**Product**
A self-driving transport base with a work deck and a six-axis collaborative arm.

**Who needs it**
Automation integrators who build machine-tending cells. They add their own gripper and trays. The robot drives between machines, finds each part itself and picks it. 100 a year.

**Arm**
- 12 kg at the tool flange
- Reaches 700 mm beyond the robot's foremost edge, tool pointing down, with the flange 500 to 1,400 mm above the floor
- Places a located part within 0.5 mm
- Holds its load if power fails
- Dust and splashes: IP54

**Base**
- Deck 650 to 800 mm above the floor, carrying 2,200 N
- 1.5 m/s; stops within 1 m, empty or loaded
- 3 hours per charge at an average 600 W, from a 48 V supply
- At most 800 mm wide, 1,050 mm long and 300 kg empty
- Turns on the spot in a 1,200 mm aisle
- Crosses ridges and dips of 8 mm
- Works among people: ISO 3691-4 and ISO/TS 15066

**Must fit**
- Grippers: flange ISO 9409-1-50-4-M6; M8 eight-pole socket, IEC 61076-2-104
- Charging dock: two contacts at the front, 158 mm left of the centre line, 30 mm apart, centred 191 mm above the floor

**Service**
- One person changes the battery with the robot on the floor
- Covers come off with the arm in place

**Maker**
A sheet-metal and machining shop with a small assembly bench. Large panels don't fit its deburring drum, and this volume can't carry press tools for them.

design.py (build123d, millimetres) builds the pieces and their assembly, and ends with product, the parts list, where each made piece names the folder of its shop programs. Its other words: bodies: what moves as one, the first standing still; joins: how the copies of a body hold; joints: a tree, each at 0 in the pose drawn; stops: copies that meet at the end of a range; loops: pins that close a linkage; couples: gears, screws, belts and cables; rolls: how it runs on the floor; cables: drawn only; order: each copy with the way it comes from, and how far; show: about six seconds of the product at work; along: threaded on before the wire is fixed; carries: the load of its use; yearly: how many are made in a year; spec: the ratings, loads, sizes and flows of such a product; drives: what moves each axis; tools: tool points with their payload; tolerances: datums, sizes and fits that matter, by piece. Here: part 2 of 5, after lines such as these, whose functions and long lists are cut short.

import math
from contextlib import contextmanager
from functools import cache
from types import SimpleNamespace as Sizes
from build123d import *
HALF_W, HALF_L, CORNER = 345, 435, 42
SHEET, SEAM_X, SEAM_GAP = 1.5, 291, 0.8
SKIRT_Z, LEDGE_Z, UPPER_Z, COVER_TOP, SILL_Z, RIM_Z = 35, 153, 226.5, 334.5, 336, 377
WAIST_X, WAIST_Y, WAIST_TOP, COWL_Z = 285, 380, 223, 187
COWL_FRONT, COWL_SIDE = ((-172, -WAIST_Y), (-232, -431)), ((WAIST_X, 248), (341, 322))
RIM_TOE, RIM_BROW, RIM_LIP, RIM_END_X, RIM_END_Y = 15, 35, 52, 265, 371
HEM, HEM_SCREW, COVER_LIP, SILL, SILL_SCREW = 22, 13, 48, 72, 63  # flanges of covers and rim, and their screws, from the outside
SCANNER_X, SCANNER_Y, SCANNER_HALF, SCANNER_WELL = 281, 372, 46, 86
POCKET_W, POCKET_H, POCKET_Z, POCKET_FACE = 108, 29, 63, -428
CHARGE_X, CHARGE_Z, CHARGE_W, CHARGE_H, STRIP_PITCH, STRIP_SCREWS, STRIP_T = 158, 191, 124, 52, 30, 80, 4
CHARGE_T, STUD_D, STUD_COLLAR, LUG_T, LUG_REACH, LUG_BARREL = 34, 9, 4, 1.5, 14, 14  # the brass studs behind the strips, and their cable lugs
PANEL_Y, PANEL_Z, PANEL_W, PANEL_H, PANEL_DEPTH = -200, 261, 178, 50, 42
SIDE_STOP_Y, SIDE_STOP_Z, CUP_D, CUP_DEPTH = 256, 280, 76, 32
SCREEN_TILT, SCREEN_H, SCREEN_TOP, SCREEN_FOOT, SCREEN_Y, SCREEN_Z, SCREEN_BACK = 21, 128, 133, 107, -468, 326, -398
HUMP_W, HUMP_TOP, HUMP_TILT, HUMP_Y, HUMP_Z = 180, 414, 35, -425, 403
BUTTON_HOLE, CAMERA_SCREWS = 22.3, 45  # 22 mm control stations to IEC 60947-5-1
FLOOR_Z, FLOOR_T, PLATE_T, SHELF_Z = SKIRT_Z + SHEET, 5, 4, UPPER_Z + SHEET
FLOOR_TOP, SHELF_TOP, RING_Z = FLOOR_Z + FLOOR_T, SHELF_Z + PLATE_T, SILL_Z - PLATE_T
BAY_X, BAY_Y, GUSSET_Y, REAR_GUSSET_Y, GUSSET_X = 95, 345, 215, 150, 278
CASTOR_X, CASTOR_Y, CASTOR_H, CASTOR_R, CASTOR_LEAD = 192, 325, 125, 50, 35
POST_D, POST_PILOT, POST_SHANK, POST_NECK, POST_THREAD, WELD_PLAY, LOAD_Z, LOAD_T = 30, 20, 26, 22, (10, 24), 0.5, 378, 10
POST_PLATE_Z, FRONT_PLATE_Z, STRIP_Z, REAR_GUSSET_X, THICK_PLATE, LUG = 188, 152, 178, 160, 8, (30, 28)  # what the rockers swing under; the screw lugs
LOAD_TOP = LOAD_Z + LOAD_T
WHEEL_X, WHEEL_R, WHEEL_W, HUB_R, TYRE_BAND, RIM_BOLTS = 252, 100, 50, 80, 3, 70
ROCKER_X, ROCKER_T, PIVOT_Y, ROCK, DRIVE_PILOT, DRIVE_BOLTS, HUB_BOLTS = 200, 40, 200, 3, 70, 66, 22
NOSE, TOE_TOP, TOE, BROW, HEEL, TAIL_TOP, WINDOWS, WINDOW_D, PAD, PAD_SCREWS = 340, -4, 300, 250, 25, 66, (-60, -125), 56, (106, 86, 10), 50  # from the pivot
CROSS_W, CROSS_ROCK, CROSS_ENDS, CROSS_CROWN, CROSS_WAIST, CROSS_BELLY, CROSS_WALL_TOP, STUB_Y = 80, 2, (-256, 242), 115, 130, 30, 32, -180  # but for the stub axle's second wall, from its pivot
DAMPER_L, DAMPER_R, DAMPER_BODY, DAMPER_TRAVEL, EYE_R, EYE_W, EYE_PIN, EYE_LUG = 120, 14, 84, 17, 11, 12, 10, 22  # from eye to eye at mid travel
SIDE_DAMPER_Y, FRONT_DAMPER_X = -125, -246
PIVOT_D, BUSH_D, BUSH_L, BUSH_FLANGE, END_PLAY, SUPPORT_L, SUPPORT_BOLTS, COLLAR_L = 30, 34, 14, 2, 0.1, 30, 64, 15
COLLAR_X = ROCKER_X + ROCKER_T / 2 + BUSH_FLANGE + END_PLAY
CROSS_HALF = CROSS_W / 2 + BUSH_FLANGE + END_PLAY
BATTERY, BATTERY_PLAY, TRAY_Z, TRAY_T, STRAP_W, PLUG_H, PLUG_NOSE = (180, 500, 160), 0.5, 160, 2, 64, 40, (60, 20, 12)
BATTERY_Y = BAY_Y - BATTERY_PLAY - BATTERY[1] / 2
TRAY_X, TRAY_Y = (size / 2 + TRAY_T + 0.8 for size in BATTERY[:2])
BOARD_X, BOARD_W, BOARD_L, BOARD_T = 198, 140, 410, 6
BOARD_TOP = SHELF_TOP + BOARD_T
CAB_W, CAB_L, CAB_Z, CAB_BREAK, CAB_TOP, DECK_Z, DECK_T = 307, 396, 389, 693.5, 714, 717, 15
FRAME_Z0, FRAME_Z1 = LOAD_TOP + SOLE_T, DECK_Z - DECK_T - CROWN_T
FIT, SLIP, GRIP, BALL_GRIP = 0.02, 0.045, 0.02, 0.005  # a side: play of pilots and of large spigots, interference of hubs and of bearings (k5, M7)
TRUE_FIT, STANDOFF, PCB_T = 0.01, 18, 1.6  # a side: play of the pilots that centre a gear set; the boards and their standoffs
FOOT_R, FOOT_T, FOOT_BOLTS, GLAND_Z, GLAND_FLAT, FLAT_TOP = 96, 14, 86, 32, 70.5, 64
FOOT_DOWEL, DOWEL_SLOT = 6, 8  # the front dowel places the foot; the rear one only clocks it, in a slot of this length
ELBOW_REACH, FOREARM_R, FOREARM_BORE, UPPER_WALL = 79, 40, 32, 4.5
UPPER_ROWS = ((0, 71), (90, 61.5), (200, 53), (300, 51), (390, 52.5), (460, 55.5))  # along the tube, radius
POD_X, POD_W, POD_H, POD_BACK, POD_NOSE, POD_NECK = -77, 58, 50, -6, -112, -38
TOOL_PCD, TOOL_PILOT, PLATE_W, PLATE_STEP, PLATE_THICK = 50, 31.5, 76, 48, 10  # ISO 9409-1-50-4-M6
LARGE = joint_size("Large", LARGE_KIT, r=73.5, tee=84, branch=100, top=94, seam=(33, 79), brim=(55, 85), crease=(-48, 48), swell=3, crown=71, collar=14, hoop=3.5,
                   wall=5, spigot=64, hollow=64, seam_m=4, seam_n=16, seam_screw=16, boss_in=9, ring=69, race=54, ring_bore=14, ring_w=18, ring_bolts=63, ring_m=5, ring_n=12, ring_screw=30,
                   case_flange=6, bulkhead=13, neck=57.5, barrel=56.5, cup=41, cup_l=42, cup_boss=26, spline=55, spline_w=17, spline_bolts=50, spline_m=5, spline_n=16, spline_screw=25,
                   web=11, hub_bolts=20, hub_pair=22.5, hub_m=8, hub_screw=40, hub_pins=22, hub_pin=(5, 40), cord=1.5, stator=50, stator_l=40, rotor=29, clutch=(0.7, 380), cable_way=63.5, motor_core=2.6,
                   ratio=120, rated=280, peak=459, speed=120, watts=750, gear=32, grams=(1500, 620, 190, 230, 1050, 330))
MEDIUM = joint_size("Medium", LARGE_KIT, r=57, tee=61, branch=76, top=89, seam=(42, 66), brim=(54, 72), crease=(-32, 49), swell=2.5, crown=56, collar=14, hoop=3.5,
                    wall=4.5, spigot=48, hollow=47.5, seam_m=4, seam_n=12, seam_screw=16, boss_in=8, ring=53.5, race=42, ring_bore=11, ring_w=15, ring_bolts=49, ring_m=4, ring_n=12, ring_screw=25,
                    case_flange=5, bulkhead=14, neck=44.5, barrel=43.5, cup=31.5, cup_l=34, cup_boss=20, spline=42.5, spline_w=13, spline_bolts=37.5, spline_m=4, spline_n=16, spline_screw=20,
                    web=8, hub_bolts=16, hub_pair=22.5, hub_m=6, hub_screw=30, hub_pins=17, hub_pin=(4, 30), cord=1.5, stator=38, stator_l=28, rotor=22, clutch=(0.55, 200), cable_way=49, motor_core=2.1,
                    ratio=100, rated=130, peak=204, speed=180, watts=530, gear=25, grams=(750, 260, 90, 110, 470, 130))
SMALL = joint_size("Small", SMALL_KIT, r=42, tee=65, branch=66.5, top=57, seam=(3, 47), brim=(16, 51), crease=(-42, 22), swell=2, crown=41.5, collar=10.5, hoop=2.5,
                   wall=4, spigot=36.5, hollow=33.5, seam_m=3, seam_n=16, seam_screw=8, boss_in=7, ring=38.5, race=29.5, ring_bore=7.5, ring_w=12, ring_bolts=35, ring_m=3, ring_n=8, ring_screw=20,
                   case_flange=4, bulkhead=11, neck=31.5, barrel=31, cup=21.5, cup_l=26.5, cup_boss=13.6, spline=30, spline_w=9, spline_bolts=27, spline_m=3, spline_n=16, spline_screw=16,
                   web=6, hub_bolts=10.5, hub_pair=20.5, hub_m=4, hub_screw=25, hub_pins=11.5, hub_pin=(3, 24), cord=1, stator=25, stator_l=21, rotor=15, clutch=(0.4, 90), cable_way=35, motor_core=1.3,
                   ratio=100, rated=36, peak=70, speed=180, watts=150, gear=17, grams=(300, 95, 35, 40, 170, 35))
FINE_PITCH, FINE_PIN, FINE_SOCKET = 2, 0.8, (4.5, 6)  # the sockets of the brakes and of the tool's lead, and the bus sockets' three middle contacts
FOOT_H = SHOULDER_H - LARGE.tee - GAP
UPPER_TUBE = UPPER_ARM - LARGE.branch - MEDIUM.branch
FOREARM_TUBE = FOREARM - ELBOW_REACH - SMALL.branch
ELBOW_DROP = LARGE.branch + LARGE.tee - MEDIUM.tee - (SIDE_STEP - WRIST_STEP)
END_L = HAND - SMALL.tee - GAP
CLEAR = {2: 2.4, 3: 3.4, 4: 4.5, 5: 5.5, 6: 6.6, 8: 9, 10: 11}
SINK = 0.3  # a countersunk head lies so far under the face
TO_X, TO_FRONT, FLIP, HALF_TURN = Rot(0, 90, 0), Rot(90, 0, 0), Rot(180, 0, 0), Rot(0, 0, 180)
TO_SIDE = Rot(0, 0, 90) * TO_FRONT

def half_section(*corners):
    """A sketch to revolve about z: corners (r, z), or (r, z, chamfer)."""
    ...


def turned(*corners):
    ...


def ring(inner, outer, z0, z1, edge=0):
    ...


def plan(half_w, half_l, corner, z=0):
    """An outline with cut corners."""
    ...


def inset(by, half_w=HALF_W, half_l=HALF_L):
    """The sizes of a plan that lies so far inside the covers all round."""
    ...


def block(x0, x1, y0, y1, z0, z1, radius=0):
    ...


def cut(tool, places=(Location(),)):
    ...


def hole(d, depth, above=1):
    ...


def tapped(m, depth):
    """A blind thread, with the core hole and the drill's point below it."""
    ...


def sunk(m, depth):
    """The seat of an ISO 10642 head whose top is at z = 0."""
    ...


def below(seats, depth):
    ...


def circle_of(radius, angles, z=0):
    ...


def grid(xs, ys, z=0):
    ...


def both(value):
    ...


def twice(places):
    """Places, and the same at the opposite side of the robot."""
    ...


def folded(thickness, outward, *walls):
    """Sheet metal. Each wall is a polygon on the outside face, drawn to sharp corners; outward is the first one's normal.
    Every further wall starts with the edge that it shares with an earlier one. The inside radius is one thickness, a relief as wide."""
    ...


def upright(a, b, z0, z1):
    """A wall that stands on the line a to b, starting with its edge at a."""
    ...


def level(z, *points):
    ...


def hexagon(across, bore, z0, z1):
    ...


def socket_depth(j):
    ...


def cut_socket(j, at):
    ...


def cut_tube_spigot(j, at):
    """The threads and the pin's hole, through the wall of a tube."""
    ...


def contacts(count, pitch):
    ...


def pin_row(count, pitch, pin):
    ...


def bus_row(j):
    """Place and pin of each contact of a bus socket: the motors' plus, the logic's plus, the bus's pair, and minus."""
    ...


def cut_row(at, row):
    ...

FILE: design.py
# Arm: links

def foot_seats():
    return circle_of(FOOT_BOLTS, 4, FOOT_T)


def dowel_places():
    """The rear one and the front one."""
    return circle_of(FOOT_BOLTS, (90, 270))


GLAND_AT = Pos(GLAND_FLAT, 0, GLAND_Z) * TO_SIDE
GLAND_SCREWS = grid(both(12), [21])
EARTH_SEAT, = circle_of(FOOT_BOLTS, [-24], FOOT_T)
EARTH_LUG, EARTH_LUG_T, EARTH_LUG_END, FOOT_WASHER = Pos(EARTH_SEAT.position), 0.8, (19, 0, 2.6), (10.5, 18, 1.6)


def make_foot():
    j, (rear, front) = LARGE, dowel_places()
    with BuildPart() as part:
        revolve(half_section((j.spigot - 3, 0, 0.5), (FOOT_R, 0, 0.5), (FOOT_R, FOOT_T, 1.5), (j.r, FOOT_T), (j.r, FOOT_H - j.collar), (j.collar_r, FOOT_H - j.collar), (j.collar_r, FOOT_H), (j.spigot - 3, FOOT_H)), Axis.Z)
        cut_socket(j, Pos(0, 0, FOOT_H))
        cut(block(GLAND_FLAT, j.r + 1, -30, 30, FOOT_T + 1, FLAT_TOP))
        cut(hole(16, 12), [GLAND_AT])
        cut(hole(4, 14), [GLAND_AT * seat for seat in GLAND_SCREWS])
        cut(hole(CLEAR[10], FOOT_T), foot_seats())
        cut(hole(FOOT_DOWEL, FOOT_T), [Pos(0, 0, FOOT_T) * front])
        with BuildSketch(), Locations(rear):
            SlotOverall(DOWEL_SLOT, FOOT_DOWEL + 2 * TRUE_FIT)
        extrude(amount=FOOT_T, mode=Mode.SUBTRACT)
        cut(hole(4, FOOT_T), [EARTH_SEAT])
    return part.part


def make_gland_plate():
    with BuildPart() as part:
        with BuildSketch() as outline:
            with Locations((0, 7.5)):
                Rectangle(40, 47)
            fillet(outline.vertices().group_by(Axis.Y)[-1], 13)
            fillet(outline.vertices().group_by(Axis.Y)[0], 3)
        extrude(amount=10)
        cut(hole(16, 10), [Pos(0, 0, 10)])
        cut(sunk(4, 11), below(GLAND_SCREWS, SINK - 10))
    return part.part


def make_gland():
    with BuildPart() as part:
        revolve(half_section((5.1, -8), (8, -8), (8, 0), (10, 0), (10, 26, 3), (5.1, 26)), Axis.Z)
        add(hexagon(22, 12, 0, 5))
        add(hexagon(22, 12, 10, 21))
    return part.part


def make_earth_lug():
    end, _, z = EARTH_LUG_END
    with BuildPart() as part:
        add(ring(2.15, 4, 0, EARTH_LUG_T))
        add(block(3, 9, -2, 2, 0, EARTH_LUG_T))
        add(Pos(0, 0, z) * TO_X * ring(0, z - 0.1, 7, end, 0.5))
    return part.part


UPPER_END, FOREARM_END = Pos(0, 0, UPPER_TUBE) * FLIP, Pos(0, 0, FOREARM_TUBE) * Rot(0, 180, 0)


def upper_arm_body(wall=0, past=1):
    """The waisted tube and its two spigots as a solid; with a wall, its hollow."""
    (r0, l0), (r1, l1) = [(j.spigot - 9, socket_depth(j) + past) if wall else (j.spigot - SLIP, socket_depth(j) - 0.3) for j in (LARGE, MEDIUM)]
    rows, neck = [(r - wall, z) for z, r in UPPER_ROWS], 2 if wall else 0
    if wall:
        rows[0], rows[-1] = (rows[0][0] - 2, 18), (rows[-1][0] - 1, UPPER_TUBE - 18)
    with BuildPart() as part:
        with BuildSketch(Plane.XZ):
            with BuildLine():
                Spline(*rows)
                Polyline(rows[-1], (r1, UPPER_TUBE - neck), (r1, UPPER_TUBE + l1), (0, UPPER_TUBE + l1), (0, -l0), (r0, -l0), (r0, neck), rows[0])
            make_face()
        revolve(axis=Axis.Z)
    return part.part


def make_upper_arm():
    with BuildPart() as part:
        add(upper_arm_body())
        for end in (0, -1):
            chamfer(part.edges().filter_by(GeomType.CIRCLE).sort_by(Axis.Z)[end], 0.6)
        cut(upper_arm_body(UPPER_WALL))
        cut_tube_spigot(LARGE, Location())
        cut_tube_spigot(MEDIUM, UPPER_END)
    return part.part


ELBOW_END = Pos(ELBOW_REACH, 0, -ELBOW_DROP) * TO_X


def elbow_body(first, last, lips=(0, 0)):
    """The bend between the two collars, from the first radius to the last; both ends are drawn in by their lips."""
    across, down = ELBOW_REACH - SMALL.collar, ELBOW_DROP - MEDIUM.collar
    with BuildPart() as part:
        for k in range(7):
            turn, ease = math.radians(15 * k), (1 - math.cos(math.pi * k / 6)) / 2
            centre = (across * (1 - math.cos(turn)), 0, -MEDIUM.collar - down * math.sin(turn))
            with BuildSketch(Plane(centre, x_dir=(math.cos(turn), 0, math.sin(turn)), z_dir=(math.sin(turn), 0, -math.cos(turn)))):
                Circle(first + (last - first) * (ease + k / 6) / 2 - lips[0] * (k == 0) - lips[1] * (k == 6))
        loft()
    return part.part


def elbow_room(past=1):
    with BuildPart() as part:
        add(elbow_body(MEDIUM.hollow + 3, SMALL.hollow + 3, [j.hollow + 6 - j.spigot for j in (MEDIUM, SMALL)]))
        add(ring(0, MEDIUM.spigot - 3, -MEDIUM.collar, past))
        add(ELBOW_END * ring(0, SMALL.spigot - 3, -SMALL.collar, past))
    return part.part


def make_elbow_bend():
    with BuildPart() as part:
        add(elbow_body(MEDIUM.r, SMALL.r))
        add(ring(0, MEDIUM.collar_r, -MEDIUM.collar, 0))
        add(ELBOW_END * ring(0, SMALL.collar_r, -SMALL.collar, 0))
        cut(elbow_room())
        cut_socket(MEDIUM, Location())
        cut_socket(SMALL, ELBOW_END)
    return part.part


def make_forearm():
    spigot, reach = SMALL.spigot - SLIP, socket_depth(SMALL) - 0.3
    with BuildPart() as part:
        revolve(half_section((FOREARM_BORE, -reach), (spigot, -reach, 0.6), (spigot, 0), (FOREARM_R, 0), (FOREARM_R, FOREARM_TUBE), (spigot, FOREARM_TUBE), (spigot, FOREARM_TUBE + reach, 0.6), (FOREARM_BORE, FOREARM_TUBE + reach)), Axis.Z)
        cut_tube_spigot(SMALL, Location())
        cut_tube_spigot(SMALL, FOREARM_END)
    return part.part


# Arm: the hand. Its collar is at z = 0, the tool toward -z, the camera toward -x.

TOOL_FACE = Pos(0, 0, -END_L) * FLIP
POD_SEATS = [Pos(-SMALL.r - 4, 0, POD_NECK + z) * Rot(0, -90, 0) for z in both(11)]
KEY_ANGLES, KEY_Z, KEY_PADS, TOOL_BOARD_R, TOOL_BOARD_Z = (135, 225), -32, 25, 30, -END_L + 15
KEY_SEATS = [place * TO_X for place in circle_of(SMALL.r, KEY_ANGLES, KEY_Z)]
TOOL_POSTS = circle_of(16, (90, 270))
LAMP_R, LAMP_Z, LAMP_W, LAMP_WAY, LAMP_PADS = 32.4, -END_L + 5, 3.2, 30.5, 26  # the lamps' groove under the light ring, and their leads
RING_SEATS, RING_T = [seat * FLIP for seat in circle_of(36.6, 6, -END_L + 4)], 5
IO_ANGLE, IO_Z, IO_FLAT, IO_R = 55, -19, 0.7, 19  # the gripper's socket, M8 with eight poles to IEC 61076-2-104, and its lead's socket on the board
IO_SEAT, IO_PLUG = Rot(0, 0, IO_ANGLE) * Pos(SMALL.r - IO_FLAT, 0, IO_Z) * TO_X, Rot(0, 0, IO_ANGLE) * Pos(IO_R, 0, 0)


def make_end_module():
    j = SMALL
    with BuildPart() as part:
        revolve(half_section((0, TOOL_BOARD_Z), (j.spigot - 1.5, TOOL_BOARD_Z), (j.spigot - 1.5, 0), (j.collar_r, 0), (j.collar_r, -j.collar), (j.r, -j.collar), (j.r, -END_L + 9, 1), (34, -END_L + 9),
                             (34, LAMP_Z + LAMP_W), (LAMP_R, LAMP_Z + LAMP_W), (LAMP_R, LAMP_Z), (34, LAMP_Z), (34, -END_L + 4),
                             (31.5, -END_L + 4), (31.5, -END_L, 0.5), (TOOL_PILOT / 2, -END_L, 0.5), (TOOL_PILOT / 2, -END_L + 6), (0, -END_L + 6)), Axis.Z)
        cut_socket(j, Location())
        cut(tapped(6, 10), [TOOL_FACE * seat for seat in circle_of(TOOL_PCD / 2, 4)])
        cut(turned((0, 1), (3, 1), (3, -8), (0, -9.8)), [TOOL_FACE * Pos(TOOL_PCD / 2, 0, 0)])
        cut(hole(3, 14), POD_SEATS)
        cut(hole(8.5, 14), [Pos(-j.r, 0, POD_NECK) * Rot(0, -90, 0)])
        cut(hole(7, 10), KEY_SEATS)
        cut(hole(8, 10), [IO_SEAT])
        cut(hole(14, 0, 2), [IO_SEAT])
        cut(tapped(2, 3.8), below(RING_SEATS, RING_T))
        cut(turned((0, 1), (2.5, 1), (2.5, -8.4), (0, -9.9)), [Pos(0, LAMP_WAY, TOOL_BOARD_Z)])
        cut(tapped(3, 6), below(TOOL_POSTS, -TOOL_BOARD_Z))
    return part.part


def make_light_ring():
    back = -END_L + 4 + RING_T
    with BuildPart() as part:
        revolve(half_section((34 + FIT, back), (34 + FIT, -END_L + 4), (SMALL.r - 1.5, -END_L + 4, 2), (SMALL.r - 1.5, back)), Axis.Z)
        cut(hole(CLEAR[2], RING_T), RING_SEATS)
    return part.part


def make_tool_socket():
    with BuildPart() as part:
        revolve(half_section((0, -10), (4, -10, 0.4), (4, 0), (5, 0), (5, 8, 0.5), (4, 8), (4, 4), (2.7, 4), (2.7, 7.5), (0, 7.5)), Axis.Z)
        add(hexagon(11, 9, 0, 3))
    return part.part


def make_ring_lamp():
    return ring(LAMP_R + FIT, 33.7, LAMP_Z + 0.1, LAMP_Z + LAMP_W - 0.1)


def make_hand_key():
    return turned((0, -9), (3.5 - FIT, -9), (3.5 - FIT, 0), (4.3, 0), (4.3, 1.2, 0.5), (0, 1.2))


def make_tool_board():
    with BuildPart() as part:
        add(ring(0, TOOL_BOARD_R, 0, PCB_T))
        cut(hole(3.2, PCB_T), below(TOOL_POSTS, -PCB_T))
        cut_row(Location(), bus_row(SMALL))
        for across in contacts(2, FINE_PITCH):
            cut_row(IO_PLUG * Pos(across, 0, 0), pin_row(4, FINE_PITCH, FINE_PIN))
    return part.part


def make_tool_plate():
    """Lies on the tool flange at z = 0, and repeats its pattern lower down."""
    second = Pos(PLATE_STEP, 0, PLATE_THICK)
    with BuildPart() as part:
        with BuildSketch(), Locations((PLATE_STEP / 2, 0)):
            SlotCenterToCenter(PLATE_STEP, PLATE_W)
        extrude(amount=PLATE_THICK)
        cut(hole(CLEAR[6], PLATE_THICK), circle_of(TOOL_PCD / 2, 4, PLATE_THICK))
        cut(hole(11, 6), circle_of(TOOL_PCD / 2, 4, PLATE_THICK))
        cut(hole(TOOL_PILOT, 6), [second])
        cut(hole(6, PLATE_THICK), [second * place for place in circle_of(TOOL_PCD / 2, 4)])
        cut(block(TOOL_PCD / 2 - 3, 50, -3, 3, -4, 1, 2.99), [second])
        cut(turned((0, -1), (3, -1), (3, 3), (0, 4.8)), [Pos(TOOL_PCD / 2, 0, 0)])
    return part.part


def pod_outline(wall, z):
    with BuildSketch(Plane.XY.offset(z)) as sketch:
        with Locations((POD_X, 0)):
            RectangleRounded(POD_H - 2 * wall, POD_W - 2 * wall, 17 - wall)
    return sketch.sketch


POD_FLUTES = grid([POD_X + POD_H / 2 - 2], both(POD_W / 2 - 2))
FLUTE_L = 68
FLUTE_SEATS = [seat * FLIP for seat in grid([POD_X + 18], both(22), POD_NOSE + FLUTE_L)]
BEZEL_SEATS = [Pos(POD_X + x, y, POD_NOSE) * FLIP for x, ys in ((-18, both(19)), (20, both(12))) for y in ys]


def make_camera_pod():
    with BuildPart() as part:
        extrude(pod_outline(0, POD_NOSE + 3), amount=POD_BACK - POD_NOSE - 3)
        fillet(part.edges().group_by(Axis.Z)[-1], 9)
        add(Pos(0, 0, POD_NECK) * Rot(0, -90, 0) * block(-19, 19, -16, 16, 30, -POD_X, 9))
        cut(ring(0, SMALL.r, -END_L, 0))
        cut(ring(0, 10, POD_NOSE, POD_NOSE + FLUTE_L), POD_FLUTES)
        with BuildPart(mode=Mode.SUBTRACT):
            extrude(pod_outline(2.5, POD_NOSE), amount=POD_BACK - POD_NOSE - 7)
            cut(ring(0, 12.5, POD_NOSE, POD_NOSE + FLUTE_L + 9), POD_FLUTES)
            cut(hole(9, 16), BEZEL_SEATS)
            cut(hole(10, 6, 70), POD_SEATS)
        cut(hole(CLEAR[3], 8), POD_SEATS)
        cut(hole(6.2, 0, 70), POD_SEATS)
        cut(hole(8.5, 0, 28), [Pos(-SMALL.r + 2, 0, POD_NECK) * Rot(0, -90, 0)])
        cut(hole(4, 8), BEZEL_SEATS)
        cut(hole(1.7, 7.5), FLUTE_SEATS)
    return part.part


def make_pod_bezel():
    with BuildPart() as part:
        extrude(pod_outline(0, POD_NOSE), amount=3)
        cut(ring(0, 10, POD_NOSE - 1, POD_NOSE + 4), POD_FLUTES)
        cut(hole(20, 4), [Pos(POD_X, 0, POD_NOSE) * FLIP])
        cut(hole(6, 4), [Pos(POD_X - 8, 23, POD_NOSE) * FLIP])
        cut(sunk(3, 4), below(BEZEL_SEATS, 0.1))
    return part.part


def make_wrist_camera():
    """Camera with its lens and ring light; it bears on the bezel at z = 0."""
    with BuildPart() as part:
        revolve(half_section((0, -0.5), (3, -0.5), (3.5, -1.5), (6.5, -1.5), (7, -2.6), (9.9, -2.6), (9.9, 0), (16, 0), (16, 4), (10, 4), (10, 20), (0, 20)), Axis.Z)
        add(block(-14, 14, -14, 14, 20, 46, 3))
    return part.part


# Base: the welded chassis. Its pieces are drawn about the middle of the base, at their height above the floor.

CASTORS = grid(both(CASTOR_X), both(CASTOR_Y))
CASTOR_BOLTS = grid(both(40), both(30))
SCANNER_AT = Pos(-SCANNER_X, -SCANNER_Y, SHELF_Z) * Rot(0, 0, -45)
SCANNER_PLUG = Pos(0, 62, -26) * Rot(0, 0, 90) * TO_X
CHEEK_T, CHEEK_Y = 3, (-17, 20)
SCANNER_SEATS = [SCANNER_AT * seat * FLIP for seat in grid(both(30), (-8, 11), -CHEEK_T)]
CHEEK_SEATS = [Pos(s * (SCANNER_HALF + CHEEK_T), y, z) * Rot(0, s * 90, 0) for s in both(1) for y, z in ((-9, -29), (11, -29))]
END_HEM = [seat * FLIP for seat in grid((-278, -80, 80, 278), [HEM_SCREW - HALF_L], SKIRT_Z)]
SIDE_HEM = [seat * FLIP for seat in grid([HALF_W - HEM_SCREW], (-360, -150, 150, 360), SKIRT_Z)]
END_COVER_HEM = [seat * FLIP for seat in grid((-185, -115, 115, 185), [HEM_SCREW - HALF_L], UPPER_Z)]
SIDE_COVER_HEM = [seat * FLIP for seat in grid([HALF_W - HEM_SCREW], (-270, 0, 270), UPPER_Z)]
FRONT_SILL = grid((-240, -160, 160, 240), [SILL_SCREW - HALF_L], SILL_Z + SHEET)
SIDE_SILL = grid([HALF_W - SILL_SCREW], (-310, 0, 310), SILL_Z + SHEET)
CORNER_SILL = grid(both(RIM_END_X + 10), [-RIM_END_Y - 6.5], SILL_Z + 2.5)
SKIRT_LUGS = [Pos(x, HALF_L - SHEET, FLOOR_TOP + LUG[1] / 2) * Rot(-90, 0, 0) for x in (-260, -80, 80, 260)]
GATE_LUGS = [Pos(x, BAY_Y, POST_PLATE_Z + THICK_PLATE + LUG[1] / 2) * Rot(-90, 0, 0) for x in both(BAY_X + PLATE_T + LUG[0] / 2)]
TRAY_FRONT, TRAY_BACK = BATTERY_Y - TRAY_Y, BAY_Y - 1
TRAY_SEATS = grid(both(BAY_X + 16), (TRAY_FRONT + 35, BATTERY_Y), SHELF_TOP + TRAY_T)
STRAP_SEATS = grid(both(BAY_X + 16), (TRAY_BACK - STRAP_W + 8, TRAY_BACK - 8), SHELF_TOP + 2 * TRAY_T)
BOARD_SEATS = grid((BOARD_X - 60, BOARD_X + 60), both(BOARD_L / 2 - 9), BOARD_TOP)
CHARGE_SEATS = grid((CHARGE_X - 20, CHARGE_X + 20), [26 - WAIST_Y], SHELF_TOP)
POCKET_SEATS = grid(both(35), [-352], FLOOR_TOP + 4)
LOAD_SEATS = [Pos(0, 0, LOAD_TOP - SINK) * place for place in CASTORS]
SOLE_SEATS = grid(both(275), both(285), FRAME_Z0) + grid([0], both(355), FRAME_Z0)
RISER, CHARGE_HOLE, LIGHT_HOLE, DAMPER_HOLE = (0, -200), (CHARGE_X - STRIP_SCREWS / 2 + LUG_REACH, -300), (305, 186), (183, -240)  # cable ways

SHELF_HOLE, SHELF_HOLES = 25, twice([Pos(tuple((SCANNER_AT * SCANNER_PLUG * Pos(0, 0, -7)).position)[:2]), Pos(LIGHT_HOLE)]) + [Pos(CHARGE_HOLE)] + grid(both(DAMPER_HOLE[0]), DAMPER_HOLE[1:])
PLUG_AT = Pos(0, TRAY_FRONT, TRAY_Z + PLUG_H) * TO_FRONT
PLUG_SEATS = grid(both(37), both(10), 4)
CROSS_AT = Pos(0, -CASTOR_Y, WHEEL_R)
STUB_SEATS = (CROSS_AT * Pos(0, CROSS_HALF + SUPPORT_L, 0) * TO_FRONT, Pos(0, STUB_Y, WHEEL_R) * HALF_TURN * TO_FRONT)
# The faces that the dampers' lower eyes are screwed to, with y upward
SIDE_EYES = [Pos(side * (ROCKER_X + ROCKER_T / 2), SIDE_DAMPER_Y, SHELF_Z - EYE_LUG - DAMPER_L) * turn * TO_SIDE for side, turn in ((1, Location()), (-1, HALF_TURN))]
FRONT_EYE = Pos(FRONT_DAMPER_X, CROSS_W / 2 - CASTOR_Y, SHELF_TOP + EYE_LUG - DAMPER_L) * HALF_TURN * TO_FRONT
UPPER_EYE = Pos(0, DAMPER_L, 0)


def thread_through(m, seats, depth=20):
    cut(hole(m, depth, depth), seats)


def make_floor_plate():
    with BuildPart() as part:
        with BuildSketch(Plane.XY.offset(FLOOR_Z)):
            add(plan(*inset(4)))
            with Locations(*CASTORS):
                Circle(91, mode=Mode.SUBTRACT)
            with Locations(*twice([Pos(HALF_W - 25, 0)])):
                RectangleRounded(194, 190, 8, mode=Mode.SUBTRACT)
        extrude(amount=FLOOR_T)
        thread_through(5, END_HEM + twice(SIDE_HEM) + POCKET_SEATS)
    return part.part


def make_bay_wall():
    """Notched for the gearmotor and the cross rocker. One hole passes the pivot shaft, one the key for the stub axle's clamp."""
    with BuildPart() as part:
        with BuildSketch():
            with Locations((0, (FLOOR_TOP + SHELF_Z) / 2)):
                Rectangle(2 * BAY_Y, SHELF_Z - FLOOR_TOP)
            with Locations((0, FLOOR_TOP)):
                RectangleRounded(150, 2 * (TRAY_Z - FLOOR_TOP), 40, mode=Mode.SUBTRACT)
            with Locations((-CASTOR_Y, FLOOR_TOP)):
                RectangleRounded(CROSS_W + 46, 2 * (FRONT_PLATE_Z + 2 - FLOOR_TOP), 10, mode=Mode.SUBTRACT)
            for y, z, radius in ((PIVOT_Y, WHEEL_R, 30), (*tuple((STUB_SEATS[1] * SUPPORT_CLAMP).position)[1:], 12)):
                with Locations((y, z)):
                    Circle(radius, mode=Mode.SUBTRACT)
        extrude(amount=PLATE_T)
    return part.part


def make_gusset():
    with BuildPart() as part:
        with BuildSketch():
            with Locations(((BAY_X + PLATE_T + GUSSET_X) / 2, (FLOOR_TOP + SHELF_Z) / 2)):
                Rectangle(GUSSET_X - BAY_X - PLATE_T, SHELF_Z - FLOOR_TOP)
            with Locations((CASTOR_X, 182)):
                SlotOverall(90, 40, mode=Mode.SUBTRACT)
            with Locations((-FRONT_DAMPER_X, FRONT_EYE.position.Z)):
                Circle(10, mode=Mode.SUBTRACT)  # for the key on the front damper's screw
        extrude(amount=PLATE_T)
    return part.part


def make_rear_gusset():
    inner = BAY_X + PLATE_T
    with BuildPart() as part:
        with BuildSketch() as outline:
            Polygon((inner, FLOOR_TOP), (REAR_GUSSET_X, FLOOR_TOP), (REAR_GUSSET_X, STRIP_Z), (GUSSET_X, STRIP_Z), (GUSSET_X, SHELF_Z), (inner, SHELF_Z), align=None)
            fillet([v for v in outline.vertices() if math.dist((v.X, v.Y), (REAR_GUSSET_X, STRIP_Z)) < 0.01], 8)
        extrude(amount=PLATE_T)
    return part.part


def support_wall(x0, x1, top):
    """Stands on the floor plate, and is drawn about the shaft that passes through it."""
    with BuildPart() as part:
        add(block(x0, x1, FLOOR_TOP - WHEEL_R, top, -THICK_PLATE, 0))
        cut(hole(PIVOT_D + 2, THICK_PLATE))
        thread_through(8, SUPPORT_SEATS)
    return part.part


def make_pivot_wall():
    return support_wall(REAR_GUSSET_Y + PLATE_T / 2 - PIVOT_Y, SUPPORT_BOLTS / 2 + 12, POST_PLATE_Z - WHEEL_R)


def make_cross_wall():
    return support_wall(-BAY_X, BAY_X, CROSS_WALL_TOP)


def post_seat(gusset_y):
    """A plate between bay wall and gusset, drawn about its load post."""
    with BuildPart() as part:
        add(block(BAY_X + PLATE_T - CASTOR_X, 24, gusset_y + PLATE_T / 2 - CASTOR_Y, BAY_Y - CASTOR_Y, 0, THICK_PLATE))
        cut(hole(POST_PILOT + 2 * WELD_PLAY, 1, THICK_PLATE))
    return part.part


def make_front_post_plate():
    return post_seat(GUSSET_Y)


def make_post_plate():
    return post_seat(REAR_GUSSET_Y)


def make_damper_lug():
    """Drawn about its thread; its edge toward y is welded to the shelf."""
    with BuildPart() as part:
        with BuildSketch() as outline:
            with Locations((0, (EYE_LUG - 13) / 2)):
                Rectangle(36, EYE_LUG + 13)
            fillet(outline.vertices().group_by(Axis.Y)[0], 10)
        extrude(amount=-THICK_PLATE)
        thread_through(8, [Location()])
    return part.part


def make_screw_lug():
    with BuildPart() as part:
        add(block(-LUG[0] / 2, LUG[0] / 2, -LUG[1] / 2, LUG[1] / 2, -THICK_PLATE, 0))
        thread_through(6, [Location()])
    return part.part


def load_post(plate_z):
    """Its pilot stands in the plate at z = 0; its shoulders set the heights of shelf and top ring."""
    shelf, shoulder, top = (z - plate_z - THICK_PLATE for z in (SHELF_Z, RING_Z, LOAD_Z))
    with BuildPart() as part:
        revolve(half_section((0, -6), (POST_PILOT / 2, -6, 1), (POST_PILOT / 2, 0), (POST_D / 2, 0), (POST_D / 2, shelf, 0.3), (POST_SHANK / 2, shelf), (POST_SHANK / 2, shoulder, 0.3),
                             (POST_NECK / 2, shoulder), (POST_NECK / 2, top, 1), (0, top)), Axis.Z)
        cut(tapped(*POST_THREAD), [Pos(0, 0, top)])
    return part.part


def make_load_post():
    return load_post(FRONT_PLATE_Z)


def make_rear_load_post():
    return load_post(POST_PLATE_Z)


def make_shelf_plate():
    """Open at the rear, where the battery slides out."""
    with BuildPart() as part:
        with BuildSketch(Plane.XY.offset(SHELF_Z)):
            add(plan(*inset(3)))
            with Locations((0, 50)):
                RectangleRounded(2 * BAY_X, 2 * BAY_Y + 140, 8, mode=Mode.SUBTRACT)
            with Locations(*CASTORS):
                Circle(POST_SHANK / 2 + WELD_PLAY, mode=Mode.SUBTRACT)
            with Locations(*SHELF_HOLES):
                Circle(SHELF_HOLE / 2, mode=Mode.SUBTRACT)
            with Locations((FRONT_DAMPER_X, FRONT_EYE.position.Y + EYE_W)):
                RectangleRounded(30, 2 * EYE_W, 3, mode=Mode.SUBTRACT)
        extrude(amount=PLATE_T)
        cut(hole(CLEAR[5], PLATE_T), CHARGE_SEATS)
        thread_through(4, twice(BOARD_SEATS + SCANNER_SEATS + END_COVER_HEM + SIDE_COVER_HEM) + TRAY_SEATS + STRAP_SEATS + seats_on(SHELF_TOP))
    return part.part


def make_top_ring():
    """Carries the rim, and backs the top flanges of the covers."""
    with BuildPart() as part:
        with BuildSketch(Plane.XY.offset(RING_Z)):
            add(plan(SEAM_X - 0.5, HALF_L - COVER_LIP - 1, 5))
            with BuildSketch(mode=Mode.SUBTRACT):
                RectangleRounded(2 * (HALF_W - SILL - 3), 2 * (CASTOR_Y - 32), 10)
                RectangleRounded(2 * (CASTOR_X - 32), 2 * (HALF_L - SILL - 1), 10)
            with Locations(*CASTORS):
                Circle(POST_NECK / 2 + WELD_PLAY, mode=Mode.SUBTRACT)
        extrude(amount=PLATE_T)
        thread_through(4, twice(FRONT_SILL + SIDE_SILL + CORNER_SILL))
    return part.part


def make_load_plate():
    with BuildPart() as part:
        with BuildSketch(Plane.XY.offset(LOAD_Z)):
            add(plan(CAB_W - 4, CAB_L - 4, CORNER - 8))
            with Locations(RISER):
                SlotOverall(120, 50, mode=Mode.SUBTRACT)
        extrude(amount=LOAD_T)
        cut(sunk(10, 11), LOAD_SEATS)
        thread_through(8, SOLE_SEATS)
        thread_through(6, CONTROLLER_SEATS)
        thread_through(5, FAN_SEATS)
        thread_through(4, seats_on(LOAD_TOP))
    return part.part



DRIVE_SEATS = [Pos(ROCKER_T / 2, 0, 0) * TO_X * seat for seat in grid(both(DRIVE_BOLTS / 2), both(DRIVE_BOLTS / 2))]
DRIVE_FLANGE, SAFE_PLUG = WHEEL_X - ROCKER_X - 16, -158
SUPPORT_SEATS, SUPPORT_CLAMP, COLLAR_CLAMP = grid(both(SUPPORT_BOLTS / 2), [0], 12), Pos(-11, 26, 21) * Rot(0, -90, 0), Pos(-7, 21, COLLAR_L / 2) * Rot(0, -90, 0)
PAD_SEATS = grid([0], [CASTOR_Y - PIVOT_Y + y for y in both(PAD_SCREWS / 2)], TAIL_TOP)
EYE_THREAD = 13


def make_rocker():
    """Drawn about its pivot, which is x. At one end of its swing its nose lies flat on the floor plate, at the other the damper stops it. Both faces are tapped for that, so that it serves either side."""
    sole = lambda y: (y, (FLOOR_TOP - WHEEL_R) / math.cos(math.radians(ROCK)) + abs(y) * math.tan(math.radians(ROCK)))
    tail, pad = CASTOR_Y - PIVOT_Y + PAD[1] / 2, CASTOR_H + PAD[2] - WHEEL_R
    with BuildPart() as part:
        with BuildSketch(Plane.YZ) as outline:
            Polygon(sole(-NOSE), sole(-PIVOT_Y), (HEEL, sole(-PIVOT_Y)[1]), (2 * HEEL, pad), (tail, pad), (tail, TAIL_TOP), (0, TAIL_TOP), (-BROW, TAIL_TOP - 10), (-TOE, TOE_TOP), (-NOSE, TOE_TOP), align=None)
            fillet([v for v in outline.vertices() if min(abs(v.X - y) for y in (-TOE, -BROW, HEEL, 2 * HEEL)) < 0.01], 10)
            for y, d in ((0, BUSH_D), (-PIVOT_Y, DRIVE_PILOT), *[(y, WINDOW_D) for y in WINDOWS]):
                with Locations((y, 0)):
                    Circle(d / 2, mode=Mode.SUBTRACT)
        extrude(amount=ROCKER_T / 2, both=True)
        chamfer(part.edges().filter_by(GeomType.CIRCLE).filter_by(lambda edge: edge.radius in (BUSH_D / 2, DRIVE_PILOT / 2)), 0.5)
        cut(hole(CLEAR[6], ROCKER_T), [Pos(0, -PIVOT_Y, 0) * seat for seat in DRIVE_SEATS])
        cut(hole(CLEAR[8], TAIL_TOP - pad), PAD_SEATS)
        cut(tapped(8, EYE_THREAD + 1), [Pos(-side * ROCKER_X, -PIVOT_Y, -WHEEL_R) * eye for side, eye in zip((1, -1), SIDE_EYES)])
    return part.part


def make_cross_rocker():
    """Drawn about its pivot, which is y. At the ends of its swing an arm lies flat under a front post plate. Two holes let a key reach the camera pocket's screws."""
    back = lambda x: (x, (FRONT_PLATE_Z - WHEEL_R) / math.cos(math.radians(CROSS_ROCK)) - abs(x) * math.tan(math.radians(CROSS_ROCK)))
    (right, left), pad = CROSS_ENDS, CASTOR_H - WHEEL_R
    with BuildPart() as part:
        with BuildSketch(Plane.XZ) as outline:
            Polygon((right, pad), (-CROSS_WAIST, pad), (-CROSS_BELLY / 2, -CROSS_BELLY), (CROSS_BELLY / 2, -CROSS_BELLY), (CROSS_WAIST, pad), (left, pad),
                    *map(back, (left, CROSS_CROWN, -CROSS_CROWN, right)), align=None)
            fillet([v for v in outline.vertices() if abs(v.X) < CROSS_WAIST + 1 and v.Y < pad + 1], 15)
            Circle(BUSH_D / 2, mode=Mode.SUBTRACT)
        extrude(amount=CROSS_W / 2, both=True)
        chamfer(part.edges().filter_by(GeomType.CIRCLE).filter_by(lambda edge: edge.radius == BUSH_D / 2), 0.5)
        thread_through(8, [Pos(x, 0, pad) * seat for x in both(CASTOR_X) for seat in CASTOR_BOLTS], 30)
        cut(hole(12, 0, 200), [CROSS_AT.inverse() * seat for seat in POCKET_SEATS])
        cut(tapped(8, EYE_THREAD + 2), [CROSS_AT.inverse() * FRONT_EYE])
    return part.part


def make_stub_axle():
    """Drawn about the cross rocker, with z toward the front."""
    return ring(0, PIVOT_D / 2, -(CASTOR_Y + STUB_Y + SUPPORT_L + 1), CROSS_HALF + COLLAR_L + 1, 1)


TO_TOP, VALVE_AT = Rot(-90, 0, 0), (0, 58, -DAMPER_R - 22)


def damper_eye():
    return ring(EYE_PIN / 2 + 0.02, EYE_R, 0.1 - EYE_W / 2, EYE_W / 2 - 0.1)


def make_damper():
    """About its lower eye, along y. Its valve's coil lies toward -z."""
    low, high = DAMPER_BODY / 2 - DAMPER_TRAVEL, DAMPER_BODY / 2 + DAMPER_TRAVEL + 8
    with BuildPart() as part:
        add(TO_TOP * turned((0, 8), (5, 8), (5, EYE_R + 1), (DAMPER_R, EYE_R + 1, 1), (DAMPER_R, DAMPER_BODY, 1), (0, DAMPER_BODY)))
        add(damper_eye())
        add(Pos(VALVE_AT) * ring(0, 11, 0, 30, 1))
        cut(TO_TOP * turned((0, low), (10, low), (10, high), (5.05, high), (5.05, DAMPER_BODY), (0, DAMPER_BODY)))
    return part.part


def make_damper_rod():
    piston = DAMPER_BODY / 2
    with BuildPart() as part:
        add(TO_TOP * turned((0, piston), (9.95, piston), (9.95, piston + 8), (5, piston + 8), (5, DAMPER_L - 8), (0, DAMPER_L - 8)))
        add(UPPER_EYE * damper_eye())
    return part.part


def make_shoulder_screw():
    """Its shoulder bears on z = 0."""
    with BuildPart() as part:
        revolve(half_section((0, -EYE_THREAD), (4, -EYE_THREAD, 0.8), (4, 0), (EYE_PIN / 2 - 0.01, 0), (EYE_PIN / 2 - 0.01, EYE_W), (8, EYE_W), (8, EYE_W + 7, 0.7), (0, EYE_W + 7)), Axis.Z)
        cut(hexagon(5, 0, EYE_W + 3, EYE_W + 7))
    return part.part


def make_castor_pad():
    """Drawn about its castor."""
    w, l, t = PAD
    with BuildPart() as part:
        add(block(-w / 2, w / 2, -l / 2, l / 2, 0, t, 8))
        thread_through(8, CASTOR_BOLTS + grid([ROCKER_X - CASTOR_X], both(PAD_SCREWS / 2)))
    return part.part


def make_pivot_shaft():
    half = COLLAR_X + COLLAR_L + 1
    return ring(0, PIVOT_D / 2, -half, half, 1)


def make_pivot_bush():
    bore, outer = PIVOT_D / 2 + 0.03, BUSH_D / 2 + GRIP
    return turned((bore, -BUSH_L, 0.3), (outer, -BUSH_L, 0.6), (outer, 0), (outer + 4, 0), (outer + 4, BUSH_FLANGE), (bore, BUSH_FLANGE, 0.5))


def cut_clamp(seat, length):
    """The bore, the slit toward y, and the screw across it."""
    cut(hole(PIVOT_D, 1, length + 1))
    cut(block(-1, 1, 0, 40, 0, length))
    cut(turned((0, 20), (5.3, 20), (5.3, 0), (3.3, 0), (3.3, seat.position.X), (3, seat.position.X), (3, -30), (0, -30)), [seat])


def make_shaft_support():
    with BuildPart() as part:
        with BuildSketch():
            SlotOverall(SUPPORT_BOLTS + 18, 30)
        extrude(amount=12)
        add(ring(0, 23, 0, SUPPORT_L))
        add(block(-11, 11, 0, 33, 12, SUPPORT_L, 2))
        cut(hole(CLEAR[8], 12), SUPPORT_SEATS)
        cut_clamp(SUPPORT_CLAMP, SUPPORT_L)
    return part.part


def make_shaft_collar():
    with BuildPart() as part:
        add(ring(0, 27, 0, COLLAR_L, 0.5))
        cut_clamp(COLLAR_CLAMP, COLLAR_L)
    return part.part


def make_gearmotor():
    """Planetary stage, motor, brake and encoders, behind the flange at z = 0. The safety encoder has a plug of its own."""
    with BuildPart() as part:
        add(block(-42, 42, -42, 42, -16, 0, 8))
        revolve(half_section((0, -168), (36, -168, 3), (36, -150), (0, -150)), Axis.Z)
        add(block(-40, 40, -40, 40, -150, -62, 12))
        revolve(half_section((0, -62), (40, -62), (40, 0), (DRIVE_PILOT / 2 - FIT, 0), (DRIVE_PILOT / 2 - FIT, ROCKER_T, 1), (0, ROCKER_T)), Axis.Z)
        add(block(-12, 12, 40, 50, -140, -110, 3))
        add(Pos(0, 0, SAFE_PLUG) * TO_TOP * ring(0, 6, 30, 50))
        cut(hole(6, 16), grid(both(DRIVE_BOLTS / 2), both(DRIVE_BOLTS / 2)))
        cut(hole(40, 20), [Pos(0, 0, ROCKER_T)])
    return part.part


def make_gearmotor_output():
    face = ROCKER_T / 2 + DRIVE_FLANGE
    with BuildPart() as part:
        revolve(half_section((0, ROCKER_T - 19.95), (19.95, ROCKER_T - 19.95), (19.95, ROCKER_T + 0.5), (31, ROCKER_T + 0.5), (31, face), (12 - FIT, face), (12 - FIT, face + 6, 0.6), (0, face + 6)), Axis.Z)
        cut(hole(8, 14), circle_of(HUB_BOLTS, 4, face))
    return part.part


def make_wheel_hub():
    with BuildPart() as part:
        add(ring(12, HUB_R - 0.15, -16, -4, 0.8))
        cut(hole(CLEAR[8], 12), circle_of(HUB_BOLTS, 4, -4))
        thread_through(6, circle_of(RIM_BOLTS, 6))
    return part.part


def make_tyre():
    side = WHEEL_W / 2
    return turned((HUB_R + TYRE_BAND, -side), (WHEEL_R, -side, 4), (WHEEL_R, side, 4), (HUB_R + TYRE_BAND, side))


def make_tyre_band():
    with BuildPart() as part:
        add(ring(HUB_R, HUB_R + TYRE_BAND, -WHEEL_W / 2, WHEEL_W / 2))
        add(ring(RIM_BOLTS - 9, HUB_R, -4, 1))
        cut(hole(CLEAR[6], 6), circle_of(RIM_BOLTS, 6, 1))
    return part.part


def make_castor_top():
    with BuildPart() as part:
        add(block(-50, 50, -40, 40, -4, 0, 8))
        add(ring(0, 34, -11, -4))
        add(turned((0, -11), (8, -11), (8, -17), (13, -17), (13, -20), (0, -20)))
        cut(hole(CLEAR[8], 4), CASTOR_BOLTS)
    return part.part


def make_castor_fork():
    axle = (CASTOR_LEAD, CASTOR_R - CASTOR_H)
    with BuildPart() as part:
        add(ring(8.05, 35, -16.95, -11.05))
        for y in (-20, 23):
            with BuildSketch(Plane.XZ.offset(-y)):
                Polygon((-25, -12), (25, -12), (axle[0] + 12, axle[1]), (axle[0] - 11, axle[1] - 5), align=None)
                with Locations(axle):
                    Circle(12.1)
            extrude(amount=3)
        add(Pos(axle[0], 0, axle[1]) * TO_FRONT * ring(0, 6, -23, 23))
    return part.part


def make_castor_wheel():
    return turned((6.05, -19.8), (14, -19.8), (14, -9), (38, -9), (38, -17), (CASTOR_R, -17, 4), (CASTOR_R, 17, 4), (38, 17), (38, 9), (14, 9), (14, 19.8), (6.05, 19.8))


# Base: supply and control

def hanger(y0, y1, z, flange_z):
    """The two side walls of tray or strap from the height z, and their flanges on the shelf."""
    walls = []
    for half, edge in zip(both(TRAY_X), both(BAY_X + 28)):
        walls += [[(half, y0, z), (half, y1, z), (half, y1, flange_z), (half, y0, flange_z)], level(flange_z, (half, y0), (half, y1), (edge, y1), (edge, y0))]
    return walls


def make_battery_tray():
    """Its front stop carries the socket that the battery slides onto."""
    floor, top, (w, h, _) = TRAY_Z - TRAY_T, TRAY_Z + PLUG_H + 22, PLUG_NOSE
    stop = [(-60, TRAY_FRONT, floor), (60, TRAY_FRONT, floor), (60, TRAY_FRONT, top), (-60, TRAY_FRONT, top)]
    with BuildPart() as part:
        add(folded(TRAY_T, (0, 0, -1), level(floor, (-TRAY_X, TRAY_FRONT), (TRAY_X, TRAY_FRONT), (TRAY_X, TRAY_BACK), (-TRAY_X, TRAY_BACK)), *hanger(TRAY_FRONT + 17, TRAY_BACK, floor, SHELF_TOP), stop))
        cut(hole(CLEAR[4], 6), TRAY_SEATS + STRAP_SEATS)
        cut(block(-w / 2 - 1, w / 2 + 1, -h / 2 - 1, h / 2 + 1, -TRAY_T - 1, 1, 3), [PLUG_AT])
        cut(hole(3, 8), [PLUG_AT * seat for seat in PLUG_SEATS])
    return part.part


def make_battery_strap():
    """A bridge that keeps the battery from lifting. It stays in place when the battery is changed."""
    top, front = TRAY_Z + BATTERY[2] + BATTERY_PLAY + TRAY_T, TRAY_BACK - STRAP_W
    with BuildPart() as part:
        add(folded(TRAY_T, (0, 0, 1), level(top, (-TRAY_X, front), (TRAY_X, front), (TRAY_X, TRAY_BACK), (-TRAY_X, TRAY_BACK)), *hanger(front, TRAY_BACK, top, SHELF_TOP + 2 * TRAY_T)))
        cut(hole(CLEAR[4], 6), STRAP_SEATS)
    return part.part


def make_battery_gate():
    half = GATE_LUGS[1].position.X
    with BuildPart() as part:
        add(block(-half - LUG[0] / 2, half + LUG[0] / 2, -LUG[1] / 2, LUG[1] / 2, 0, PLATE_T, 3))
        cut(hole(CLEAR[6], PLATE_T), grid(both(half), [0], PLATE_T))
    return part.part


def make_battery_socket():
    """Its flange bears on z = 0. On top stand the plus stud, the stud of the battery's charging port, the control plug and the minus bar."""
    w, h, l = PLUG_NOSE
    with BuildPart() as part:
        add(block(-w / 2, w / 2, -h / 2, h / 2, -l, 0, 3))
        chamfer(part.edges().group_by(Axis.Z)[0], 1)
        add(block(-42, 42, -16, 16, 0, 4, 3))
        add(block(-32, 32, -14, 14, 4, 28, 2))
        add([block(x0, x1, 14, 20, 8, 26) for x0, x1 in ((-31, -19), (-16, -9), (-7, 1), (5, 31))])
        cut(hole(CLEAR[3], 4), PLUG_SEATS)
    return part.part


def make_battery():
    """Its shrouded contacts are at the front, its grip at the rear."""
    (w, l, h), (plug_w, plug_h, plug_l) = BATTERY, PLUG_NOSE
    with BuildPart() as part:
        add(block(-w / 2, w / 2, BATTERY_Y - l / 2, BATTERY_Y + l / 2, 0, h))
        chamfer(part.edges(), 3)
        cut(block(-plug_w / 2 - 0.5, plug_w / 2 + 0.5, -plug_h / 2 - 0.5, plug_h / 2 + 0.5, -plug_l - 0.5, 0, 3), [Pos(0, 0, -TRAY_Z) * PLUG_AT])
        cut(block(-50, 50, 85, 115, -25, 1, 12), [Pos(0, BATTERY_Y + l / 2, 0) * HALF_TURN * TO_FRONT])
    return part.part


# Bought units on two lugs: size, place, the height that they stand on, terminals in each row, fins
DEVICES = {
    "Wheel drive": ((120, 110, 38), (BOARD_X, 0), BOARD_TOP, 5, 7),
    "Safety controller": ((110, 76, 70), (BOARD_X, 138), BOARD_TOP, 10, 0),
    "Converter": ((110, 76, 40), (BOARD_X - 6, -138), BOARD_TOP, 4, 4),
    "Computer": ((120, 110, 55), (-BOARD_X, 0), BOARD_TOP, 6, 7),
    "Router": ((60, 76, 30), (-BOARD_X - 28, 138), BOARD_TOP, 4, 0),
    "Inertial sensor": ((40, 40, 20), (-BOARD_X + 38, 138), BOARD_TOP, 1, 0),
    "Fuse holder": ((28, 84, 32), (-BOARD_X + 48, -133), BOARD_TOP, 1, 0),
    "Contactor": ((38, 38, 58), (-BOARD_X + 6, -138), BOARD_TOP, 2, 0),
    "Charge relay": ((32, 40, 40), (-BOARD_X - 40, -138), BOARD_TOP, 2, 0),
    "Socket relay": ((32, 40, 40), (222, -249), SHELF_TOP, 2, 0),
    "Socket fuse": ((20, 40, 28), (150, -249), SHELF_TOP, 1, 0),
    "Terminal rail": ((150, 44, 48), (-150, -200), LOAD_TOP, 12, 0),
    "Arm contactor": ((76, 44, 58), (-150, -282), LOAD_TOP, 3, 0),
    "Brake resistor": ((60, 150, 30), (160, -190), LOAD_TOP, 2, 9),
}


def device_seats(name):
    (w, l, h), (x, y), z, *_ = DEVICES[name]
    return grid([x], (y - l / 2 - 7, y + l / 2 + 7), z + 3)


def seats_on(z):
    return [seat for name in DEVICES if DEVICES[name][2] == z for seat in device_seats(name)]


def terminals(name, rows=None):
    (w, l, h), *_, count, fins = DEVICES[name]
    rows = rows or ((-1, -0.6, -0.2, 0.2, 0.6, 1) if name == "Fuse holder" else (-1, 1))
    return grid([(k - (count - 1) / 2) * w / (count + 1) for k in range(count)], [row * (l / 2 - 8) for row in rows], h)


def device(name):
    (w, l, h), *_, fins = DEVICES[name]
    with BuildPart() as part:
        add(block(-w / 2, w / 2, -l / 2, l / 2, 0, h, 4))
        add(block(-10, 10, -l / 2 - 13, l / 2 + 13, 0, 3, 4))
        cut(hole(CLEAR[4], 3), grid([0], both(l / 2 + 7), 3))
        if fins:
            cut(block(-w / 2 + 25, w / 2 - 25, -2, 2, h - 8, h), grid([0], [(k - (fins - 1) / 2) * (l - 24) / (fins + 1) for k in range(fins)]))
        cut(hole(5, 5), terminals(name))
    return part.part


def electronics_plate(side):
    turn = Rot(0, 0, 0 if side > 0 else 180)
    with BuildPart() as part:
        add(turn * block(BOARD_X - BOARD_W / 2, BOARD_X + BOARD_W / 2, -BOARD_L / 2, BOARD_L / 2, SHELF_TOP, BOARD_TOP, 5))
        cut(hole(CLEAR[4], BOARD_T), [turn * seat for seat in BOARD_SEATS])
        thread_through(4, [seat for seat in seats_on(BOARD_TOP) if seat.position.X * side > 0])
    return part.part


def make_left_electronics_plate():
    return electronics_plate(1)


def make_right_electronics_plate():
    return electronics_plate(-1)


# Base: covers. The rear and the right side are the front and the left turned half round

LEDGE_MITRE = WAIST_X - CORNER
SOCKET_AT = Pos(WAIST_X - CORNER / 2, CORNER / 2 - WAIST_Y, CHARGE_Z - 1) * Rot(0, 0, 45) * TO_FRONT
SCREEN_AT = Pos(0, SCREEN_Y, SCREEN_Z) * Rot(90 - SCREEN_TILT, 0, 0)
HUMP_AT = Pos(0, HUMP_Y, HUMP_Z) * Rot(HUMP_TILT, 0, 0)
SCREEN_SEATS = [Pos(x, SHEET - HALF_L, z) * Rot(-90, 0, 0) for z, half in ((258, 72), (312, 100)) for x in both(half)]
CAMERA_SEATS = [seat * FLIP for seat in grid(both(CAMERA_SCREWS / 2), [0], -28)]
CAMERA_PLUG = Pos(0, -5, -28) * FLIP
SIDE_STOP_AT = Pos(HALF_W, SIDE_STOP_Y, SIDE_STOP_Z) * TO_SIDE
PANEL_AT = Pos(HALF_W - SHEET, PANEL_Y, PANEL_Z) * TO_SIDE
PANEL_CONTROLS = [PANEL_AT * Pos(x, -5, -PANEL_DEPTH) for x in (-68, -34, 0, 34)]
SERVICE_AT, SERVICE_W, SERVICE_H = Pos(34, 17.5, -PANEL_DEPTH), 16, 8


def end_skirt(front):
    half, y, x0, edge = SEAM_X - SEAM_GAP / 2, -HALF_L, COWL_FRONT[0][0], WAIST_X - SEAM_GAP
    with BuildPart() as part:
        add(folded(SHEET, (0, -1, 0), upright((-half, y), (half, y), SKIRT_Z, LEDGE_Z),
                   level(SKIRT_Z, (-half, y), (half, y), (half, y + HEM), (-half, y + HEM)),
                   level(LEDGE_Z, (-half, y), (half, y), (half, y + 3), (edge, y + 9), (edge, CORNER - WAIST_Y - 3), (LEDGE_MITRE + 2.6, -WAIST_Y), (-edge, -WAIST_Y), (-edge, y + 9), (-half, y + 3)),
                   [(x0, -WAIST_Y, LEDGE_Z), (LEDGE_MITRE - 1, -WAIST_Y, LEDGE_Z), (LEDGE_MITRE - 1, -WAIST_Y, WAIST_TOP), (x0, -WAIST_Y, WAIST_TOP)],
                   upright(*COWL_FRONT, COWL_Z, WAIST_TOP)))
        cut(hole(SCANNER_WELL, 3), [Pos(-SCANNER_X, -SCANNER_Y, LEDGE_Z)])
        if not front:
            cut(hole(CLEAR[6], 1, 3), [HALF_TURN * lug for lug in SKIRT_LUGS])  # screwed from behind, so that the battery comes out with the robot on the floor
        else:
            cut(hole(CLEAR[5], 3), END_HEM)
            cut(block(-POCKET_W / 2, POCKET_W / 2, -POCKET_H / 2, POCKET_H / 2, -3, 1, 1), [Pos(0, y, POCKET_Z) * TO_FRONT])
            cut(block(-CHARGE_W / 2 - 0.5, CHARGE_W / 2 + 0.5, -CHARGE_H / 2 - 0.5, CHARGE_H / 2 + 0.5, -3, 1, 1), [Pos(CHARGE_X, -WAIST_Y, CHARGE_Z) * TO_FRONT])
    return part.part


def corner_walls(z0, z1):
    """The face of a side cover, and its wings round both corners."""
    x, y = HALF_W, HALF_L - CORNER
    walls = [upright((x, -y), (x, y), z0[0], z1[0])]
    for s in both(1):
        walls += [upright((x, s * y), (x - CORNER, s * HALF_L), z0[1], z1[1]), upright((x - CORNER, s * HALF_L), (SEAM_X + SEAM_GAP / 2, s * HALF_L), z0[1], z1[1])]
    return walls


def lid(z, *inner):
    """The flange on top of a side cover, which also closes its corners."""
    x, y, seam = HALF_W, HALF_L - CORNER, SEAM_X + SEAM_GAP / 2
    return level(z, (x, -y), (x, y), (x - CORNER, HALF_L), (seam, HALF_L), *inner, (seam, -HALF_L), (x - CORNER, -HALF_L))


def side_skirt(left):
    x, y, y0, y1, seam = HALF_W, HALF_L - CORNER - 6, CORNER - WAIST_Y, COWL_SIDE[0][1], SEAM_X + SEAM_GAP / 2
    with BuildPart() as part:
        add(folded(SHEET, (1, 0, 0), *corner_walls((SKIRT_Z, SKIRT_Z), (LEDGE_Z, LEDGE_Z - SHEET - 0.5)),
                   level(SKIRT_Z, (x, -y), (x, y), (x - HEM, y), (x - HEM, -y)),
                   lid(LEDGE_Z, (seam, HALF_L - 3), (WAIST_X, HALF_L - 9), (WAIST_X, 9 - HALF_L), (seam, 3 - HALF_L)),
                   [(WAIST_X, y0, LEDGE_Z), (WAIST_X, y1, LEDGE_Z), (WAIST_X, y1, WAIST_TOP), (WAIST_X, y0, WAIST_TOP)],
                   upright((WAIST_X, y0), (LEDGE_MITRE + 0.3, 0.3 - WAIST_Y), LEDGE_Z + 0.3, WAIST_TOP),
                   upright(*COWL_SIDE, COWL_Z, WAIST_TOP)))
        cut(hole(CLEAR[5], 3), SIDE_HEM)
        cut(hole(SCANNER_WELL, 1.6), [Pos(SCANNER_X, SCANNER_Y, LEDGE_Z)])
        if left:
            cut(hole(BUTTON_HOLE, 3), [SOCKET_AT])
    return part.part


def cover_hem(half):
    """The corners (along, inward) of a cover's lower flange, which is screwed to the shelf from the waist. It narrows at the scanners."""
    return (-half, 0), (half, 0), (half, 12), (half - 60, 12), (half - 70, HEM), (70 - half, HEM), (60 - half, 12), (-half, 12)


def end_cover(front):
    half, y = SEAM_X - SEAM_GAP / 2, -HALF_L
    with BuildPart() as part:
        add(folded(SHEET, (0, -1, 0), upright((-half, y), (half, y), UPPER_Z, COVER_TOP),
                   level(UPPER_Z, *[(along, y + inward) for along, inward in cover_hem(half)]),
                   level(COVER_TOP, (-half, y), (half, y), (half, y + COVER_LIP), (-half, y + COVER_LIP))))
        cut(hole(CLEAR[4], 3), END_COVER_HEM)
        if front:
            cut(hole(CLEAR[4], 3), SCREEN_SEATS)
            cut(hole(30, 3), [Pos(0, y, 285) * TO_FRONT])
    return part.part


def side_cover(left):
    with BuildPart() as part:
        add(folded(SHEET, (1, 0, 0), *corner_walls((UPPER_Z, UPPER_Z), (COVER_TOP, COVER_TOP - SHEET - 0.5)),
                   level(UPPER_Z, *[(HALF_W - inward, along) for along, inward in cover_hem(HALF_L - CORNER - 6)]), lid(COVER_TOP)))
        cut(hole(CLEAR[4], 3), SIDE_COVER_HEM)
        cut(hole(CUP_D + 0.4, 3), [SIDE_STOP_AT])
        if left:
            cut(block(-PANEL_W / 2, PANEL_W / 2, -PANEL_H / 2, PANEL_H / 2, -1, 3, 1.5), [PANEL_AT])
    return part.part

def rim_strip(half_width, a, b, seats):
    """Along x from a to b, on the side that lies half_width toward -y."""
    at = lambda by, z: [(a, by - half_width, z), (b, by - half_width, z)]
    sole, toe, brow, lip = at(SILL, SILL_Z), at(RIM_TOE - 2, SILL_Z), at(RIM_BROW, RIM_Z), at(RIM_LIP, RIM_Z)
    with BuildPart() as part:
        add(folded(SHEET, (0, 0, -1), toe + sole[::-1], toe + brow[::-1], brow + lip[::-1]))
        cut(hole(CLEAR[4], 3), seats)
    return part.part


def make_side_rim():
    return rim_strip(HALF_W, -RIM_END_Y, RIM_END_Y, [Rot(0, 0, -90) * seat for seat in SIDE_SILL])


def make_end_rim():
    return rim_strip(HALF_L, 0.5 - RIM_END_X, RIM_END_X - 0.5, FRONT_SILL)


def speaker_at(side):
    (w0, l0, c0), (w1, l1, c1) = inset(RIM_TOE), inset(RIM_BROW)
    low, high = Vector(side * (w0 - c0 / 2), c0 / 2 - l0, SILL_Z), Vector(side * (w1 - c1 / 2), c1 / 2 - l1, RIM_Z)
    return Location(Plane(low + (high - low) * 0.6, x_dir=(1, side, 0), z_dir=Vector(1, side, 0).cross(high - low)))
